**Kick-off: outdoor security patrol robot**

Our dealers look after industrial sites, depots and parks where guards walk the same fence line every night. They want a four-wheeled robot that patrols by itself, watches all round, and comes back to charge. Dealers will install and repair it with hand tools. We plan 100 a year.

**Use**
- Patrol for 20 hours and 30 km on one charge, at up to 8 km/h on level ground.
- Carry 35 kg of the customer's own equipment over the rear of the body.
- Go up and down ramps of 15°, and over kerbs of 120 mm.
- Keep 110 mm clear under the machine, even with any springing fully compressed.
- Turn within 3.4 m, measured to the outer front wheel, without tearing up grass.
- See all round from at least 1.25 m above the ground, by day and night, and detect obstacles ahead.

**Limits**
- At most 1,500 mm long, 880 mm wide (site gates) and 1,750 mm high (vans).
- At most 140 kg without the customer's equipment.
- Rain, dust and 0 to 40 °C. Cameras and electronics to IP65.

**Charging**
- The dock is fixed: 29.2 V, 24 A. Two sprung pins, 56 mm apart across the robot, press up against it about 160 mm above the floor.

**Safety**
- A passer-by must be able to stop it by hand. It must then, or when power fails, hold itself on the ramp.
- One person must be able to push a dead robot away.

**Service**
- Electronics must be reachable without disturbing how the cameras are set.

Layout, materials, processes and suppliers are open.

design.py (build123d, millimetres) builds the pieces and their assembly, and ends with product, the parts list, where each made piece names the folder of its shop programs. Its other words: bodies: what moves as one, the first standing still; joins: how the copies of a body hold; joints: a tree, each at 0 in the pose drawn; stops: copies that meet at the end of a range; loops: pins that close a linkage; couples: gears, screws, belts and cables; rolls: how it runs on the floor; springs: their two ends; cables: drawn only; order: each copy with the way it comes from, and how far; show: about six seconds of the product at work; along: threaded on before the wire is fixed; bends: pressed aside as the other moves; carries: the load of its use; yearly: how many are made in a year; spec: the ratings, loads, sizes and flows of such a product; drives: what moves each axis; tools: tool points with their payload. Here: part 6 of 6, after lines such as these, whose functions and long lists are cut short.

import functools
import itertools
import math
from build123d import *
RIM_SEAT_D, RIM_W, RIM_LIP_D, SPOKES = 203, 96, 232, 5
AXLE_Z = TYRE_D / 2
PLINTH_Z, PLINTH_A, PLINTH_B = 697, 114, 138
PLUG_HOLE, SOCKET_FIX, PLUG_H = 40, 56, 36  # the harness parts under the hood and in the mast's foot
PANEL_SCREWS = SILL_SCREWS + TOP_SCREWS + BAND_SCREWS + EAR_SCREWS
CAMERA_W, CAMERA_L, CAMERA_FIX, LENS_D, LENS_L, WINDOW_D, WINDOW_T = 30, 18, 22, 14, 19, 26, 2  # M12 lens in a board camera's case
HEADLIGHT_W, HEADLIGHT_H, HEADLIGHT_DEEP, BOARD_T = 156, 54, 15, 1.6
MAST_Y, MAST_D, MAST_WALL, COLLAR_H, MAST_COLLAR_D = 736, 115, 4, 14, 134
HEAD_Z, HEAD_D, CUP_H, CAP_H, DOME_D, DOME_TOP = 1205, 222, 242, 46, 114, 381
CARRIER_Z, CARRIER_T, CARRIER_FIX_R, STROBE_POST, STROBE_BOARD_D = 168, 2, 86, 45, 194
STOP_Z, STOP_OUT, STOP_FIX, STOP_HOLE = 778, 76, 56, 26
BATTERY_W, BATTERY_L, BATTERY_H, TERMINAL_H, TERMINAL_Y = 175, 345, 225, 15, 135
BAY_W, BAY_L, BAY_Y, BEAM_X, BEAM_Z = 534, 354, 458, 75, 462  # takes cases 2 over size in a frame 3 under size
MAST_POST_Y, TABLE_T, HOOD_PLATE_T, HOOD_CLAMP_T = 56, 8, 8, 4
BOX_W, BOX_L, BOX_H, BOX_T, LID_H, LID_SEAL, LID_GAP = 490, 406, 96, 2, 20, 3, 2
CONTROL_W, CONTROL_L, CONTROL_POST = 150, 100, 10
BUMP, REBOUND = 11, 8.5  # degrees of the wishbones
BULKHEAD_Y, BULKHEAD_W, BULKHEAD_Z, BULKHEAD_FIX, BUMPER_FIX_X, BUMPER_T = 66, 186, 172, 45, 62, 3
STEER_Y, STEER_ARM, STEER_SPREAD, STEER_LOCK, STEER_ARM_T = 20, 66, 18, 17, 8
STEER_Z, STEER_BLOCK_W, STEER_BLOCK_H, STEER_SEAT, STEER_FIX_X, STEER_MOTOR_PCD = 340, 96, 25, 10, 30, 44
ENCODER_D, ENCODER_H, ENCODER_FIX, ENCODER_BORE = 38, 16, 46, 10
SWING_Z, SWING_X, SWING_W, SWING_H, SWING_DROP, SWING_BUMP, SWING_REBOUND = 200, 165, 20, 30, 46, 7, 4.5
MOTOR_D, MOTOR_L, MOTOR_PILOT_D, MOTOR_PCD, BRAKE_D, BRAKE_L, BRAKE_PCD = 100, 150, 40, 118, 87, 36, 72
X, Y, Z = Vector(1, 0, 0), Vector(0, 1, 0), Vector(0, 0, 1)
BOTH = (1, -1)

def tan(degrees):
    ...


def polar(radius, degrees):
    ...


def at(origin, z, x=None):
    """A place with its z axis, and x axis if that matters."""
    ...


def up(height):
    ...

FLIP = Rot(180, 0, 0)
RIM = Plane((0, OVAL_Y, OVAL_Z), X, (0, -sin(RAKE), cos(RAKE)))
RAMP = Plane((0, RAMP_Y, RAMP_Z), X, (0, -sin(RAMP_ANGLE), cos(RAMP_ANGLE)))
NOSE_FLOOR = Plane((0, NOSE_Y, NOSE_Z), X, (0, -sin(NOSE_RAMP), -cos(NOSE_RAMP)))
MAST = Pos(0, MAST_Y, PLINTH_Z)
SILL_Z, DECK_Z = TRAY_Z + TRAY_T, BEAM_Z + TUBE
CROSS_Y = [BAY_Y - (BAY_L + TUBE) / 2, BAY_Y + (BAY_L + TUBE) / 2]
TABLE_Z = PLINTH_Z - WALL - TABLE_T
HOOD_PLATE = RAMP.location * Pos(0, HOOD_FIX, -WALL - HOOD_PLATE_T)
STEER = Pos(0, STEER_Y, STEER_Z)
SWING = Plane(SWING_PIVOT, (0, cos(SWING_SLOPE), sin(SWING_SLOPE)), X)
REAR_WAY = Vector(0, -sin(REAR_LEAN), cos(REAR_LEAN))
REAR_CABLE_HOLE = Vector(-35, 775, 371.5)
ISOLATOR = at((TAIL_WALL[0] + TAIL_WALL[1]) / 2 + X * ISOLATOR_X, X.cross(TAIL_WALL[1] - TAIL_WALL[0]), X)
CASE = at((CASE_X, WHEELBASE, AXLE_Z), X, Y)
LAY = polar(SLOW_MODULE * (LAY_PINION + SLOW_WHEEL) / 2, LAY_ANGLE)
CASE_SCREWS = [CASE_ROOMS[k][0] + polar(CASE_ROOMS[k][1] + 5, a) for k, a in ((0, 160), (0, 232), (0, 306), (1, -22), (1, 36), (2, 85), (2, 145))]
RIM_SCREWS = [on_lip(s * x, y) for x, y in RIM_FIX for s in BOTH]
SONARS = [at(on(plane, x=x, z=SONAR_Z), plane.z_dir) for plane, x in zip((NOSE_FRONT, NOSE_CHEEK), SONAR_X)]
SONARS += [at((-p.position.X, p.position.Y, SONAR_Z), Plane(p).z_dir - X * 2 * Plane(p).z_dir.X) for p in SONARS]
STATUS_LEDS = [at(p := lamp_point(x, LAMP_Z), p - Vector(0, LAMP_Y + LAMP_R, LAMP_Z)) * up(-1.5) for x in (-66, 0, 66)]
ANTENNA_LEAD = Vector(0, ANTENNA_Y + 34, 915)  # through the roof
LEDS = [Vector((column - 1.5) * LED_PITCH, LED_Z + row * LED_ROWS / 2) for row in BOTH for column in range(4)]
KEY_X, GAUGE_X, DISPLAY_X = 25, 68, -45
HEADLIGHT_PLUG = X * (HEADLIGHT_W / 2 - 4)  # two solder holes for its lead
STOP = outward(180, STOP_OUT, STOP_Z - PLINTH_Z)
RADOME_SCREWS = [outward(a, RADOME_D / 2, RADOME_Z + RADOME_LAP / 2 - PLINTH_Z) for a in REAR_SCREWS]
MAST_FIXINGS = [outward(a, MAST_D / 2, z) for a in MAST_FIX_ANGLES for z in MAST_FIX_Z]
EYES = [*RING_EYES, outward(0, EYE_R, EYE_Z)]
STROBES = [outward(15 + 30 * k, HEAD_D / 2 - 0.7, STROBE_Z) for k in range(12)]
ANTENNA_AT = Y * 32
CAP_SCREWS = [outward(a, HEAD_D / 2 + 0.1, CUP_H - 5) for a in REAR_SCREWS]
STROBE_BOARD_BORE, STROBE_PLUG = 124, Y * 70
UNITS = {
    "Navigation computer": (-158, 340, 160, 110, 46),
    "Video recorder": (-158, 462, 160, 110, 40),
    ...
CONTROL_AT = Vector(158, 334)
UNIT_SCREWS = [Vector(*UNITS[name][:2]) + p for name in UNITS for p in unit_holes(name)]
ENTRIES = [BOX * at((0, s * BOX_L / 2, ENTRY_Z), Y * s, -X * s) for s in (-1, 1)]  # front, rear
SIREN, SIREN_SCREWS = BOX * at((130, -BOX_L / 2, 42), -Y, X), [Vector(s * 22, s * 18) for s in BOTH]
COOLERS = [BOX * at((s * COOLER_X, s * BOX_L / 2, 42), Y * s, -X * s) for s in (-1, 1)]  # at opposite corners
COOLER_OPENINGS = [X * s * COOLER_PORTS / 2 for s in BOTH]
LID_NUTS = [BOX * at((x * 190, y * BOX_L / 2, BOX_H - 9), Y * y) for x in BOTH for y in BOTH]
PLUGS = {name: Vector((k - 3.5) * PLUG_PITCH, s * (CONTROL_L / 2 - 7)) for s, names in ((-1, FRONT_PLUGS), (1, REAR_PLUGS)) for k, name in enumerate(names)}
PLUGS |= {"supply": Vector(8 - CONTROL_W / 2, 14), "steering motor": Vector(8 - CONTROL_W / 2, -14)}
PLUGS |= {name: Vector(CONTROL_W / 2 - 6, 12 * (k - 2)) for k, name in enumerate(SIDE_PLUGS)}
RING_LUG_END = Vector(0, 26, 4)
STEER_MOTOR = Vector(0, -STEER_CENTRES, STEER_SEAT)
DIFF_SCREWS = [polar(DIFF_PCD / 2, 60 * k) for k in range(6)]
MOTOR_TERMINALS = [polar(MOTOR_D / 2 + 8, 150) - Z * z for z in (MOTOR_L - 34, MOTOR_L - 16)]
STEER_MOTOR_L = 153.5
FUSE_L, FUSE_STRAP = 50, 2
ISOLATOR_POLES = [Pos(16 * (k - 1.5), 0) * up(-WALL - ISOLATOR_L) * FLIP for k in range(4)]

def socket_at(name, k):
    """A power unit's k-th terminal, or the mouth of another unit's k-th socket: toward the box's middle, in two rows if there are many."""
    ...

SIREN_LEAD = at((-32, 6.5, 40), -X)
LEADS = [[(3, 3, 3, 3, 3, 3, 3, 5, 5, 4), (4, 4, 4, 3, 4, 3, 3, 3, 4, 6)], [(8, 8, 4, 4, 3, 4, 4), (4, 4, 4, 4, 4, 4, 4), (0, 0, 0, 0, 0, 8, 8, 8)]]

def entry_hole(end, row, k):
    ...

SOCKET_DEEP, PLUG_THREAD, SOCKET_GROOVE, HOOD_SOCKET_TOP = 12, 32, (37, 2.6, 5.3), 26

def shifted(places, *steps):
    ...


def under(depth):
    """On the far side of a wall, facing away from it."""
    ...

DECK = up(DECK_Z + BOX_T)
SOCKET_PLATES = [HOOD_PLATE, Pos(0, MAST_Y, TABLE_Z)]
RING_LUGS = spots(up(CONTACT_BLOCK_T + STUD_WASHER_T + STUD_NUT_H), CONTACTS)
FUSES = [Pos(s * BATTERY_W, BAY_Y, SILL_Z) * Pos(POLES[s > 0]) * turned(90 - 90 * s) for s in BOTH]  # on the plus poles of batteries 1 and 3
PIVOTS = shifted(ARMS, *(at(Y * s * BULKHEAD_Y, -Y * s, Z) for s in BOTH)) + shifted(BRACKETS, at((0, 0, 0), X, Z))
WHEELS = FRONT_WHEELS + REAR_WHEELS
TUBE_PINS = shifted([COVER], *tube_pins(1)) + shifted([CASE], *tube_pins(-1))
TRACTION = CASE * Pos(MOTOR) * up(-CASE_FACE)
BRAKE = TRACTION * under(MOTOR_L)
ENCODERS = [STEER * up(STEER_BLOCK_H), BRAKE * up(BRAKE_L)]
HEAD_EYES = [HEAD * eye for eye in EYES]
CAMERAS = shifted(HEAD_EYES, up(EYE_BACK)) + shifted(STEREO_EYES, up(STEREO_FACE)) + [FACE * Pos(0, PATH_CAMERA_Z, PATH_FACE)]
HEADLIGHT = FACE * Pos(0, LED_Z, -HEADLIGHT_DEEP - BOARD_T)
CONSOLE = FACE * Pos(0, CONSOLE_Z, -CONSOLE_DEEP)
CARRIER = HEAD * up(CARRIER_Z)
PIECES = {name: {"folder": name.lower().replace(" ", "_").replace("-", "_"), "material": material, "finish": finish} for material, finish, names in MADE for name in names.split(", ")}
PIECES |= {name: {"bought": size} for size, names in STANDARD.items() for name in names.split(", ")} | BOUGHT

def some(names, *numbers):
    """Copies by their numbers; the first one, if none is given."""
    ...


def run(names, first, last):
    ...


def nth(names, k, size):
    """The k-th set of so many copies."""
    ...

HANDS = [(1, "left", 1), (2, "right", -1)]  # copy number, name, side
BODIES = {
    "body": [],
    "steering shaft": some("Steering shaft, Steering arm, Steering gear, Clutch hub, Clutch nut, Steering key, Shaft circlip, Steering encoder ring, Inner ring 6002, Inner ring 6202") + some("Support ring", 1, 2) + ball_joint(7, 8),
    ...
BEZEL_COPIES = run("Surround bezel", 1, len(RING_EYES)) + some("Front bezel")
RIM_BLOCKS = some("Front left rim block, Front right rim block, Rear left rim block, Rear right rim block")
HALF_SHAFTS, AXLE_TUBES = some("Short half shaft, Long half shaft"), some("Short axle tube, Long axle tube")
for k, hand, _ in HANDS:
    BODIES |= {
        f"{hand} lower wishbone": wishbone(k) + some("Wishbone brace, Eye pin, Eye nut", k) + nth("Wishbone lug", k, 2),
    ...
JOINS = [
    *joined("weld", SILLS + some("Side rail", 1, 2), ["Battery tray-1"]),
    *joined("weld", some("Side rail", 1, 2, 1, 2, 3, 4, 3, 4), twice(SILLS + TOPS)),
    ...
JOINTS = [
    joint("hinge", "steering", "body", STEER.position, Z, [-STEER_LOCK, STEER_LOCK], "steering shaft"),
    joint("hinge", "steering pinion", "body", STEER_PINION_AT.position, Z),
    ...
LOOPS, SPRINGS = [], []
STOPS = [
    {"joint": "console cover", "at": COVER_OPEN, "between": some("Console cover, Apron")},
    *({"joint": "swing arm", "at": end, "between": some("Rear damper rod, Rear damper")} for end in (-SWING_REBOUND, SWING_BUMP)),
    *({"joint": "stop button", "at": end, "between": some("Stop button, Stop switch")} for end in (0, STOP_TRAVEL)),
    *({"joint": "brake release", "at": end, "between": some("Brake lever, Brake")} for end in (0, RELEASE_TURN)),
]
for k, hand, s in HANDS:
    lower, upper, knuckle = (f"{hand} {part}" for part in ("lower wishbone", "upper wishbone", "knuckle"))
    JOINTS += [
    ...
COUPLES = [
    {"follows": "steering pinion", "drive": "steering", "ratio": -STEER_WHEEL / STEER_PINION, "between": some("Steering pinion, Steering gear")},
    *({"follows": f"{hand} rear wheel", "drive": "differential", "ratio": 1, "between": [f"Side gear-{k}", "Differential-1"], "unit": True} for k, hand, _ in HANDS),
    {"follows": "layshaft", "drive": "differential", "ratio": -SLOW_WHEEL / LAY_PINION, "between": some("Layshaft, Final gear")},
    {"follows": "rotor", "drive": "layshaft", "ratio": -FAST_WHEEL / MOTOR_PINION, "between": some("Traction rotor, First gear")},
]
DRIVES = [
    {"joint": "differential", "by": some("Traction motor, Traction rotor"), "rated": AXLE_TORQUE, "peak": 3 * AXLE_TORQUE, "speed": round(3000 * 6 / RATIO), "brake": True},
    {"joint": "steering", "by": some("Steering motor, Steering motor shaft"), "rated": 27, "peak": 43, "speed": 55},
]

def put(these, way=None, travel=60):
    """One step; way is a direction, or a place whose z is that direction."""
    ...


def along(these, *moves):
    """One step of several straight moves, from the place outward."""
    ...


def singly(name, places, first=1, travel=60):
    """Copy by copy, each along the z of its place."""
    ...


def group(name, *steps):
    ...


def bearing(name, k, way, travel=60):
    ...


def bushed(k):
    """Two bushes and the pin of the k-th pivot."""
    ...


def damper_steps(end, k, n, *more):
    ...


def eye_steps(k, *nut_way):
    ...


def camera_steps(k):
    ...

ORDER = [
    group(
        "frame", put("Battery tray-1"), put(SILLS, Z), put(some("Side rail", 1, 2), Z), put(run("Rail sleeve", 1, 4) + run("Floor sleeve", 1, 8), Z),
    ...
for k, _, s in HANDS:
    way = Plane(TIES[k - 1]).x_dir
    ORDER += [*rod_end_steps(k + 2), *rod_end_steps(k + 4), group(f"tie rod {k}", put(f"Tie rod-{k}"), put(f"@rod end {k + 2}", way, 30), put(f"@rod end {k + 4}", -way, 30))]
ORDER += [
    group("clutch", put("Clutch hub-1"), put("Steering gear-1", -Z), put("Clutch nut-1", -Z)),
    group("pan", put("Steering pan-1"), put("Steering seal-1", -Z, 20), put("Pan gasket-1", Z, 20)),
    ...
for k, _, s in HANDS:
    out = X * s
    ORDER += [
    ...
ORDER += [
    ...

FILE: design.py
    group(
        "gear train", put(["Differential-1", *some("Side gear", 1, 2)]), put("Final gear-1", -X), put(run("Differential screw", 1, len(DIFF_SCREWS)), X),
        bearing("6005", 1, -X), bearing("6005", 2, X), put("@layshaft", (CASE * Pos(LAY)).position - CASE.position),
    ),
    group("gear cover", put("Gear cover-1"), put(AXLE_TUBES[0], X), *singly("Tube pin", TUBE_PINS[:2], travel=20), put("Breather-1", X, 20)),
    group(
        "transaxle", put("Gear case-1"), put(AXLE_TUBES[1], -X), *singly("Tube pin", TUBE_PINS[2:], 3, 20),
        put("U-bolt-2", SWING.y_dir, 110), put(some("Case dowel", 1, 2), X), put("Case gasket-1", X, 20), put("@gear train", X, 110),
        put("@gear cover", X, 70), put(run("Case screw", 1, len(CASE_SCREWS)), X), put("U-bolt-1", SWING.y_dir, 110),
        put(some("Plug washer", 1, 2) + some("Motor seal"), -X, 20), put(some("Oil plug", 1, 2), -X, 20), put(some("Traction motor, Traction rotor"), -X), put(some("Motor screw", 1, 2), -X),
        put(some("Brake, Brake disc, Brake lever"), -X), put(run("Brake screw", 1, 3), -X), put(some("Motor encoder, Motor encoder ring"), -X, 25), put(some("Encoder screw", 3, 4), -X, 20),
        *(
            step for k, _, s in HANDS for step in (
                put(f"Shaft seal-{k}", X * s), put(HALF_SHAFTS[k - 1], X * s, 420), bearing("6004", k, X * s, 80), put(f"Bore circlip-{k}", X * s),
                put(f"Hub key-{k}", Z, 20), put(f"Rear hub-{k}", X * s), put(f"Hub washer-{k}", X * s), put(f"Wedge washer-{k}", X * s), put(f"Hub bolt-{k}", X * s),
            )
        ),
    ),
    group(
        "swing arm", put("Swing brace-1"), put(run("Swing lug", 1, 4), SWING.y_dir), put("Trailing arm-1", X), put("Trailing arm-2", -X),
        put("Pivot boss-9", X), put("Pivot boss-10", -X), put(run("Arm sleeve", 1, 4), SWING.y_dir), put(some("Axle saddle", 1, 2), SWING.y_dir), *bushed(9), *bushed(10),
        put("@transaxle", SWING.y_dir, 120), put(run("U-bolt nut", 1, 4), -SWING.y_dir, 20),
    ),
    put(some("Pivot bracket", 1, 2), -Z), put(run("Floor bolt", 1, 6), -Z), along(run("Floor nut", 1, 6), Z * 30, -Y * 60, Z * 450),
    *(step for k, _, s in HANDS for step in (damper_steps("Rear", k, k + 2), put(f"@damper {k + 2}", -REAR_WAY, 280), *eye_steps(k + 4, -X * s * 50, Z * 120, -Y * 200, Z * 200))),
    put("@swing arm", -Z, 260), *singly("Pivot screw", shifted(PIVOTS[8:], FLIP), 9, 25), *eye_steps(3, -Y * 60, -Z * 150), *eye_steps(4, -Y * 60, -Z * 150),
    *(along(some("Skid nut", k, k + 2), -Y * s * BULKHEAD_FIX, -Z * 80) for k, _, s in HANDS),
    group(
        "nose", put("Nose-1"), *singly("Sonar", SONARS), *singly("Status lamp", STATUS_LEDS), put("Status lens-1", -Y), put("Skid plate-1", NOSE_FLOOR.z_dir),
        put(run("Nose screw", 1, 4), NOSE_FLOOR.z_dir), put(run("Nose washer", 1, 4), -NOSE_FLOOR.z_dir, 20), put(run("Nose nut", 1, 4), -NOSE_FLOOR.z_dir, 20),
        put("Contact block-1", Z), put(some("Nose screw", 5, 6) + some("Charging contact", 1, 2), -Z), put(some("Nose nut", 5, 6), Z),
        *(put(some(name, 1, 2), Z, 30) for name in ("Stud washer", "Stud nut", "Ring lug", "Spring washer", "Contact nut")),
    ),
    put("@nose", -Z, 340), put(run("Skid screw", 1, 4) + some("Floor bolt", 7, 8), -Z), along(some("Floor nut", 7, 8), Z * 30, Y * 60, Z * 450),
    put("Bay liner-1", Z, 280), put(some("Battery", 1, 3), Z, 280), put("Battery-2", Z, 280), put(some("Terminal fuse", 1, 2), Z), put(some("Pole screw", 1, 2), Z),
    group("strap", put("Battery strap-1"), put("Battery pad-1", -Z)), put("@strap", Z),
    put(some("Rail screw", 5, 6), Z), *(along(f"Rail nut-{k + 4}", -Z * 15, X * s * 22, Z * 260) for k, _, s in HANDS),
    group(
        "box", put("Electronics box-1"), *singly("Rivet nut", LID_NUTS, 7, 15), put(some("Front entry, Siren"), -Y, 20), put("Rear entry-1", Y, 20),
        *singly("Cooler", COOLERS, travel=20), put(nth("Cooler screw", 1, 4), Y, 20), put(nth("Cooler screw", 2, 4), -Y, 20),
        put(some("Siren screw", 1, 2), Y, 20), put(run("Closed rivet nut", 1, len(UNIT_SCREWS)) + run("Board standoff", 1, 4), Z, 110), put(run("Board screw", 1, 4), -Z),
    ),
    along("@box", Z * 30, -Y * 15, Z * 190), put(run("Box screw", 1, 4), Z, 150),
    put(some(", ".join(UNITS)) + some("Controller board"), Z, 110), put(run("Unit screw", 1, len(UNIT_SCREWS)) + run("Board screw", 5, 8), Z, 110),
    group("lid", put("Box lid-1"), put("Lid seal-1", -Z, 30)),
    along("@lid", Z * 30, -Y * 15, Z * 110), *singly("Lid screw", LID_NUTS, travel=25),
    put("Mast foot-1", Z), put(run("Mast screw", 1, 6), Z, 80),
    group("antenna cap", put("Antenna cap-1"), put("Satellite antenna-1", -Z)),
    group("hood", put("Hood-1"), put("@antenna cap", Z)),
    group("hood plate", put("Hood plate-1"), put(some("Hood post", 1, 2), -Z), put("@socket 1", -RAMP.z_dir, 40), put(some("Socket screw", 1, 2), -RAMP.z_dir, 20)),
    group("visor", put("Visor-1"), put(run("Rivet nut", 1, 6), -Y, 15)),
    group("stereo pair", put("Stereo bar-1"), *camera_steps(8), *camera_steps(9)),
    group("path camera", put("Path camera plate-1"), *camera_steps(10)),
    group("console cover", put("Console cover-1"), put("Magnet-2", Y)),
    group(
        "sensor panel", put("Sensor panel-1"),
        put(run("LED lens", 1, len(LEDS)) + some("Camera window", 8, 9) + some("Path window, Key switch, Charge gauge, Lamp panel, Magnet"), -Y),
        put(["Headlight board-1", "@stereo pair", "@path camera"], Y), put("Heat sink-1", Y), put(some("Long tapping screw", 1, 2) + run("Tapping screw", 1, 4), Y),
    ),
    group(
        "shell", put("Shell-1"), put("Apron-1", RIM.z_dir), put(RIM_BLOCKS + some("Nose guide"), -RIM.z_dir), *singly("Insert", RIM_SCREWS, 4, 8),
        put("@hood", RAMP.z_dir), along("Hood clamp-1", RAMP.z_dir * 8, -Y * 260), put("@hood plate", -RAMP.z_dir, 120), put(run("Hood screw", 1, 4) + ["Plug seal-1"], RAMP.z_dir, 30),
        along("@visor", -RAMP.y_dir * 16, -Y * 200), put(run("Long rivet nut", 1, 4), -Y, 20), put("Visor sealant-1") | {"in_place": "poured"},
        put("Panel gasket-1", -Y, 220), put("@sensor panel", -Y, 220), put(run("Panel screw", 1, len(PANEL_SCREWS)), -Y, 25),
        put("@console cover", -Y, 220), *(along(f"Hinge pin-{k}", X * s * 21, -Y * 200) for k, _, s in HANDS), put("Harness plug-1", -RAMP.z_dir, 30),
    ),
    put("@shell", RIM.z_dir, 220), put(some("Hood bolt", 1, 2), -Z), *singly("Rim screw", RIM_SCREWS, travel=20),
    group("stop", put("Stop housing-1"), put(some("Stop switch, Stop button"), Y), put("Stop nut-1", -Y)),
    group(
        "cameras", put("Camera carrier-1"), *(step for k in range(1, len(EYES) + 1) for step in camera_steps(k)),
        put("Wireless antenna-1", -Z), put("Head screw-4", Z),
    ),
    group("head cap", put("Head cap-1"), put("Joint ring-1", -Z), put("Head gasket-1", -Z, 20)),
    group(
        "head", put("Head cup-1"), put("Radome-1", -Z), put(run("Carrier bracket", 1, 3), Z, 120), put(run("Insert", 1, 3), Z, 90),
        *(put(name, eye, 35) for name, eye in zip(BEZEL_COPIES, HEAD_EYES)), *singly("Camera window", HEAD_EYES), put("@cameras", Z, 420),
        put(run("Strobe standoff", 1, 3), Z, 90), put("Strobe board-1", Z), put(run("Head screw", 5, 7), Z), *singly("Light pipe", STROBES, travel=20),
        put("@head cap", Z), *singly("Cap screw", CAP_SCREWS, travel=25),
    ),
    group(
        "mast", put("Mast tube-1"), put("Mast collar-1", -Z, 20), put("Mast seal-1", Z, 20), put("Stop seal-1", Y, 20), put("@stop", Y), put(some("Stop housing screw", 1, 2), Y),
        put("@head", Z, 80), *singly("Head screw", RADOME_SCREWS, travel=20),
    ),
    put(run("Post gasket", 1, 4), Z), put(run("Load post", 1, 4), Z), put(run("Post screw", 1, 4), Z),
    put(["Harness plug-2", "Mast gasket-1"], Z, 90), put("@mast", Z, 90), *singly("Mast tube screw", MAST_FIXINGS, travel=25),
    *(step for k, wheel in enumerate(WHEELS, 1) for step in (put(some("Rim, Tyre", k), wheel, 140), put(nth("Wheel bolt", k, SPOKES), wheel))),
]


# Cables
def cable(d, colour, *points):
    """From end to end round the corners between; a point given as (body, point) rides on that body."""
    bodies, points = zip(*(p if isinstance(p, tuple) else ("body", p) for p in points))
    legs = [q - p for p, q in zip(points, points[1:])]
    through = [[bodies[0], points[0], legs[0].normalized()]]
    for k, (before, after) in enumerate(zip(legs, legs[1:]), 1):
        shares = [leg.length * (0.9 if n in (0, len(legs) - 1) else 0.48) for n, leg in ((k - 1, before), (k, after))]
        back = min(4 * d * tan(before.get_angle(after) / 2), *shares)
        if back > 1:
            through += [[bodies[k], points[k] + leg.normalized() * back * s, leg.normalized()] for leg, s in ((before, -1), (after, 1))]
    return {"d": d, "finish": f"{colour} rubber", "through": through + [[bodies[-1], points[-1], legs[-1].normalized()]]}


def lead(place, length):
    """A terminal, and the corner so far out from it."""
    return [place.position, (place * up(length)).position]


def port(name, k, length=22):
    return lead(DECK * Pos(UNITS[name][:2]) * socket_at(name, k), length)


def riser(name, k, level, length=22):
    """From a unit's socket up to a level of the harness."""
    points = port(name, k, length)
    return points + [at_level(points[1], level)] if abs(points[0].Z - points[1].Z) < 1 else [points[0], at_level(points[0], level)]


def at_level(point, z):
    return Vector(point.X, point.Y, z)


def board(name, level):
    foot = (DECK * Pos(CONTROL_AT + PLUGS[name] + Z * (CONTROL_POST + BOARD_T))).position
    return [foot, at_level(foot, level)]


def link(d, colour, start, end):
    return cable(d, colour, *start, *end[::-1])


def pole(battery, end, toward):
    middle = Vector(BATTERY_W * (2 - battery), BAY_Y + end * TERMINAL_Y, SILL_Z + BATTERY_H + TERMINAL_H - 5)
    return middle + (at_level(toward, middle.Z) - middle).normalized() * 11


def rearward(start, side, level):
    """From a pole out past the box's side, and along it to the tail."""
    x = side * (BOX_W + BAY_W) / 4
    return [start, Vector(x, start.Y, start.Z), Vector(x, min(start.Y + 70, CROSS_Y[1] - 28), level), Vector(x, TAIL_RUN, level)]


def heavy(name, k):
    return riser(name, k, HEAVY, 32)


def from_tail(name, terminal, k):
    """From a unit out through the lower row of the rear entry."""
    inside, outside = through(1, 2, k)
    return [*heavy(name, terminal), at_level(inside - Y * 20, HEAVY), inside, outside]


def fused_lead(k, name):
    """From a terminal fuse to the isolator, and on to a switch in the box."""
    start, (feed, load) = (FUSES[k] * Pos(FUSE_L, 0, -5)).position, (lead(ISOLATOR * ISOLATOR_POLES[3 - 2 * k - n], 30)[::-1] for n in ((0, 1), (1, 0))[k])
    level = DECK_Z + 12
    return [cable(8, "red", *rearward(start, BOTH[k], level), Vector(feed[0].X, TAIL_RUN, level), *feed), cable(8, "red", *from_tail(name, 0, 7 - k), *load)]


def through(end, row, k):
    """Out of the box by a hole of its front or rear entry."""
    hole, run_out = ENTRIES[end] * Pos(entry_hole(end, row, k)), 16 + 4 * LEADS[end][row][k]
    return [(hole * up(z)).position for z in (-run_out, run_out)]


def parted(d, colour, below, ends, run_in, above):
    """A lead to the lower half of a harness plug and socket, and its other half on from the upper one."""
    return [link(d, colour, below, lead(ends[0], run_in)), cable(d, colour, ends[1].position, *above)]


def into_hood(d, colour, start, k, *ends):
    pin = HOOD_PLATE * Pos(polar(12, 45 * k))
    top = pin * up(HOOD_SOCKET_TOP)
    return parted(d, colour, start + through(0, 1, k), (pin * under(SOCKET_DEEP + PLUG_H), top), 16, [(top * up(40)).position, *ends])


def up_mast(d, colour, start, row, k, z, *ends):
    pin = SOCKET_PLATES[1] * Pos(polar(14, 36 * (k if row else k + 3)))
    return parted(d, colour, start + through(1, row, k), (pin * under(SOCKET_DEEP), pin * up(TABLE_T + PLUG_H)), TABLE_Z - SOCKET_DEEP - LIGHT, [at_level(pin.position, z), *ends])


def into_nose(k, place):
    x = (k - 3) * 6 + math.copysign(32, k - 3.1)
    return [*through(0, 0, k), Vector(x, 150, TRUNK), Vector(x, -96, TRUNK), *lead(place, 18)[::-1]]


def to_axle(k, spread, place, length):
    """Out through the tub's grommet, and in a slack loop to the transaxle."""
    hole = REAR_CABLE_HOLE + (X * spread.X + X.cross(REAR_WAY) * spread.Y)
    end, corner = lead(place, length)
    return [*through(1, 0, k), hole + REAR_WAY * 80, hole - REAR_WAY * 75, ("swing arm", corner), ("swing arm", end)]


TRUNK, LIGHT, HEAVY, TAIL_RUN = 503, 562, 578, 760  # levels of the harness, and where the battery leads cross under the tail
TERMINALS = [TRACTION * at(p, (p.X, p.Y, 0)) for p in MOTOR_TERMINALS]
DOCK_RUN = [(150, TRUNK - 10), (88, TRUNK - 10), (88, 230), (46, 230)]  # y and z: down behind the rear bulkhead, and in at its window

# Supply rails
#   Both plus poles have a 100 A terminal fuse for their 16 mm2 leads, and the isolator under the tail cuts both. Every minus ends on the return bar,
#     the light ones by way of the fuse block's minus bus.
#   Traction, 25.6 V: batteries 1 and 2 in series, main contactor, traction controller (40 A, 100 A peak), traction motor.
#   The fuse block's 24 V bus hangs on the contactor's input: 7.5 A for the controller board, 25 A for the battery charger, 30 A for the dock.
#   Control: behind a 2 A fuse on the board, the key switch and one contact of the stop button feed the coils of contactor, brake and steering relay and the
#     traction controller's enable; the other contact is those coils' return. Either one cuts both drives and lets the brake close.
#     The board reads both, and the contactor's mirror contact, and switches on again only after the key has been turned.
#   Electronics, 12.8 V: battery 3, the power relay that the key closes, and the fuse block's 12 V bus: 5 A each for computer and recorder, 2 A each for
#     router, coolers and LED driver (15 V, 0.7 A, to the headlight board; the computer switches it), and 1 A for the monitor lead to board and gauge.
#   The battery charger fills battery 3 from the traction rail. It starts by itself on the dock; on patrol the board runs it only while battery 3 is under 12.6 V.
#   Charging, 29.2 V and 24 A: contacts under the nose, and the blocking diode, which keeps them dead off the dock.
# The controller board drives the steering motor (a bridge of 0.11 ohm: 0.9 W hot at the rated 2.3 A, 2.3 W at the peak's 3.7 A), brake, contactor, siren,
# status lamps and strobe board, fires the four sonars in turn, and reads them, the steering encoder, the brake lever's switch and both rails' volts.
# The traction controller reads the motor's encoder and thermistor. CAN joins both to the computer. The recorder feeds and reads the seven head cameras,
# the computer the three hood cameras and the satellite antenna, the router the mast's antenna. The left stereo camera triggers the right one.
# For service the mast lifts off with its head (4 screws, one plug), then the load posts (4 screws) and the shell with the hood (2 bolts, 4 screws, one plug); under the lid lie all units and
# blade fuses. Over the batteries the box is stood on its side, still wired. The plugs' leads and the box's have 300 of slack, which is not drawn
# The box sheds 80 W at 8 K over the air under the shell, which is open all round its rim: 8 W/K through the coolers and 2 through its walls.
CABLES = [
    cable(8, "red", pole(1, 1, Y * (BAY_Y + TERMINAL_Y)), pole(2, 1, Vector(BAY_W, BAY_Y + TERMINAL_Y))),
    cable(8, "black", pole(2, -1, Vector(-BATTERY_W, BAY_Y - TERMINAL_Y)), pole(3, -1, Y * (BAY_Y - TERMINAL_Y))),
    *fused_lead(0, "Main contactor"),
    *fused_lead(1, "Power relay"),
    cable(8, "black", *(out := from_tail("Return bar", 0, 5)), Vector(out[-1].X, TAIL_RUN, out[-1].Z), *rearward(pole(3, -1, Vector(-BAY_W, BAY_Y - TERMINAL_Y)), -1, DECK_Z + 22)[::-1]),
    link(8, "red", heavy("Main contactor", 1), heavy("Traction controller", 0)),
    link(8, "black", heavy("Return bar", 1), heavy("Traction controller", 1)),
    link(8, "red", heavy("Main contactor", 0), heavy("Fuse block", 14)),
    link(8, "red", heavy("Power relay", 1), heavy("Fuse block", 12)),
    link(8, "black", heavy("Return bar", 2), heavy("Fuse block", 13)),
    link(5, "red", heavy("Fuse block", 9), heavy("Battery charger", 0)),
    link(8, "black", heavy("Return bar", 2), heavy("Battery charger", 1)),
    link(8, "red", heavy("Power relay", 0), heavy("Battery charger", 2)),
    link(5, "red", heavy("Blocking diode", 1), heavy("Fuse block", 11)),
    link(3, "grey", board("charger", LIGHT), riser("Battery charger", 3, LIGHT)),
    link(3, "grey", board("power relay", LIGHT), riser("Power relay", 2, LIGHT)),
    *(link(8, colour, riser("Traction controller", 4 + k, HEAVY, 32), to_axle(k, Vector(9 * k - 4.5, 4), TERMINALS[k], 45)[::-1]) for k, colour in enumerate(("red", "black"))),
    link(4, "black", board("brake", HEAVY), to_axle(3, Vector(3, -5), BRAKE * at(polar(BRAKE_D / 2, 210) + Z * 26, polar(1, 210)), 45)[::-1]),
    link(4, "grey", riser("Traction controller", 3, HEAVY), to_axle(2, Vector(-3, -5), ENCODERS[1] * at(polar(ENCODER_D / 2, 225) + Z * 9, polar(1, 225)), 70)[::-1]),
    link(6, "red", heavy("Fuse block", 6), board("supply", HEAVY)),
    cable(6, "black", *board("steering motor", LIGHT), *through(0, 1, 9), *lead(STEER * Pos(STEER_MOTOR) * at((0, 26, STEER_MOTOR_L - 12), Y), 150)[::-1]),
    cable(4, "grey", *board("steering encoder", LIGHT), *through(0, 1, 8), Vector(12, 150, TRUNK), *lead(ENCODERS[0] * Pos(12, 8, ENCODER_H), TRUNK - STEER_Z - STEER_BLOCK_H - ENCODER_H)[::-1]),
    link(4, "black", board("contactor", HEAVY), heavy("Main contactor", 2)),
    link(4, "grey", board("traction", LIGHT), riser("Traction controller", 2, LIGHT)),
    link(4, "grey", board("computer", LIGHT), riser("Navigation computer", 6, LIGHT)),
    link(4, "black", board("siren", HEAVY) + through(0, 0, 9)[:1], lead(SIREN * SIREN_LEAD, 44)),
    link(3, "grey", board("monitor", HEAVY), heavy("Fuse block", 2)),
    *(link(3, "black", riser("Fuse block", 3, LIGHT), [*(ends := lead(cooler * Pos(COOLER_OPENINGS[0]) * up(20) * FLIP, 36)), at_level(ends[1], LIGHT)]) for cooler in COOLERS),
    link(3, "grey", riser("Navigation computer", 7, LIGHT), riser("LED driver", 2, LIGHT)),
    *(link(4, "black", riser("Fuse block", k, LIGHT), riser(name, n, LIGHT)) for k, name, n in ((0, "Navigation computer", 0), (4, "Video recorder", 0), (5, "Radio router", 0), (1, "LED driver", 1))),
    link(4, "blue", riser("Navigation computer", 1, LIGHT), riser("Video recorder", 1, LIGHT)),
    link(4, "blue", riser("Video recorder", 9, LIGHT), riser("Radio router", 1, LIGHT)),
    *(c for k in range(len(EYES)) for c in up_mast(4, "blue", riser("Video recorder", 2 + k, LIGHT), 1, k, CAMERAS[k].position.Z, (CAMERAS[k] * under(CAMERA_L)).position)),
    *up_mast(3, "black", riser("Radio router", 2, LIGHT), 0, 4, HEAD_Z + CARRIER_Z - 8, (CARRIER * Pos(ANTENNA_AT + Vector(0, -7, -8))).position),
    *up_mast(4, "black", board("strobe", LIGHT), 0, 5, HEAD_Z + CUP_H, *lead(CARRIER * Pos(STROBE_PLUG + Z * (CARRIER_T + STROBE_POST + BOARD_T)), CUP_H - CARRIER_Z - CARRIER_T - STROBE_POST - BOARD_T)[::-1]),
    *up_mast(4, "yellow", board("stop", LIGHT), 0, 6, STOP_Z, (MAST * STOP * up(-32)).position),
    *(c for k in range(3) for c in into_hood(4, "blue", riser("Navigation computer", 2 + k, LIGHT), k, *lead(CAMERAS[7 + k] * under(CAMERA_L), 20)[::-1])),
    cable(3, "grey", *((CAMERAS[k] * Pos(-s * CAMERA_W / 2, 0, 6 - CAMERA_L)).position for k, s in zip((7, 8), BOTH))),
    *into_hood(3, "black", riser("Navigation computer", 5, LIGHT), 3, Vector(-20, 70, 800), Vector(0, 20, 872), ANTENNA_LEAD - Z * 20, ANTENNA_LEAD + Z * 12, ANTENNA_LEAD + Vector(0, -11, 12)),
    *into_hood(4, "black", riser("LED driver", 0, LIGHT), 4, *lead(HEADLIGHT * Pos(HEADLIGHT_PLUG) * FLIP, 45)[::-1]),
    *(
        c for k, (name, x, deep) in enumerate((("lamp panel", DISPLAY_X, 14), ("key", KEY_X, 24), ("gauge", GAUGE_X, 14)))
        for c in into_hood(3, "grey", board(name, LIGHT), 5 + k, *lead(CONSOLE * Pos(X * x) * under(deep), 14)[::-1])
    ),
    *(cable(3, "grey", *board(f"sonar {k + 1}", LIGHT), *into_nose(n, place * under(22))) for k, (n, place) in enumerate(zip((5, 6, 1, 0), SONARS))),
    *(cable(3, "white", *board(f"status lamp {k + 1}", LIGHT), *into_nose(2 + k, place * under(20))) for k, place in enumerate(STATUS_LEDS)),
    *(
        cable(5, colour, *heavy(name, 0), *through(0, 0, 8 - k), *(Vector(lug.position.X, y, z) for y, z in DOCK_RUN), *lead(lug * at(RING_LUG_END, Y), DOCK_RUN[-1][0] - RING_LUG_END.Y)[::-1])
        for k, (lug, colour, name) in enumerate(zip(RING_LUGS, ("red", "black"), ("Blocking diode", "Return bar")))
    ),
]


def rolled(distance):
    return distance / AXLE_Z * 180 / math.pi


LEVEL = {"left lower wishbone": 0, "right lower wishbone": 0, "swing arm": 0}
product = {
    "name": "Outdoor security patrol robot",
    "yearly": 100,
    "pieces": PIECES,
    "bodies": BODIES,
    "joins": JOINS,
    "joints": JOINTS,
    "stops": STOPS,
    "loops": LOOPS,
    "couples": COUPLES,
    "springs": SPRINGS,
    "bends": [some(pair, k) for pair in ("Front bump rubber, Front damper", "Bump rubber, Rear damper") for k, _, _ in HANDS],
    "drives": DRIVES,
    "rolls": {"along": -Y, "wheels": [[f"{hand} {end} wheel", f"Tyre-{k + n}"] for end, n in (("front", 0), ("rear", 2)) for k, hand, _ in HANDS], "driven_by": "left rear wheel"},  # both rear wheels drive
    "tools": [{"on": "Mast table-1", "at": [0, MAST_Y, PLINTH_Z], "payload_kg": 35}],
    "carries": [{"on": ["Mast table-1"], "newtons": 350}],
    "cables": CABLES,
    "order": ORDER,
    "show": [
        {"move": LEVEL | {"differential": rolled(700)}, "seconds": 1.5},
        {"move": LEVEL | {"differential": rolled(1000), "steering": STEER_LOCK}, "seconds": 1},
        {"move": LEVEL | {"differential": rolled(1400), "steering": -STEER_LOCK}, "seconds": 1.2},
        {"move": LEVEL | {"differential": rolled(1600), "steering": 0, "left lower wishbone": BUMP, "right lower wishbone": BUMP}, "seconds": 0.7},
        {"move": LEVEL | {"differential": rolled(1800), "swing arm": SWING_BUMP}, "seconds": 0.6},
        {"move": LEVEL | {"differential": rolled(1900)}, "seconds": 0.5},
        {"light": True, "seconds": 0.8},
    ],
    "spec": {"grams": 110000, "size": [800, 1370, 1585], "volts": 24, "watts": 600, "ip": 65, "run_hours": 20},  # IP65 holds for box, hood, head and the bought units; the tub takes spray and drains
}
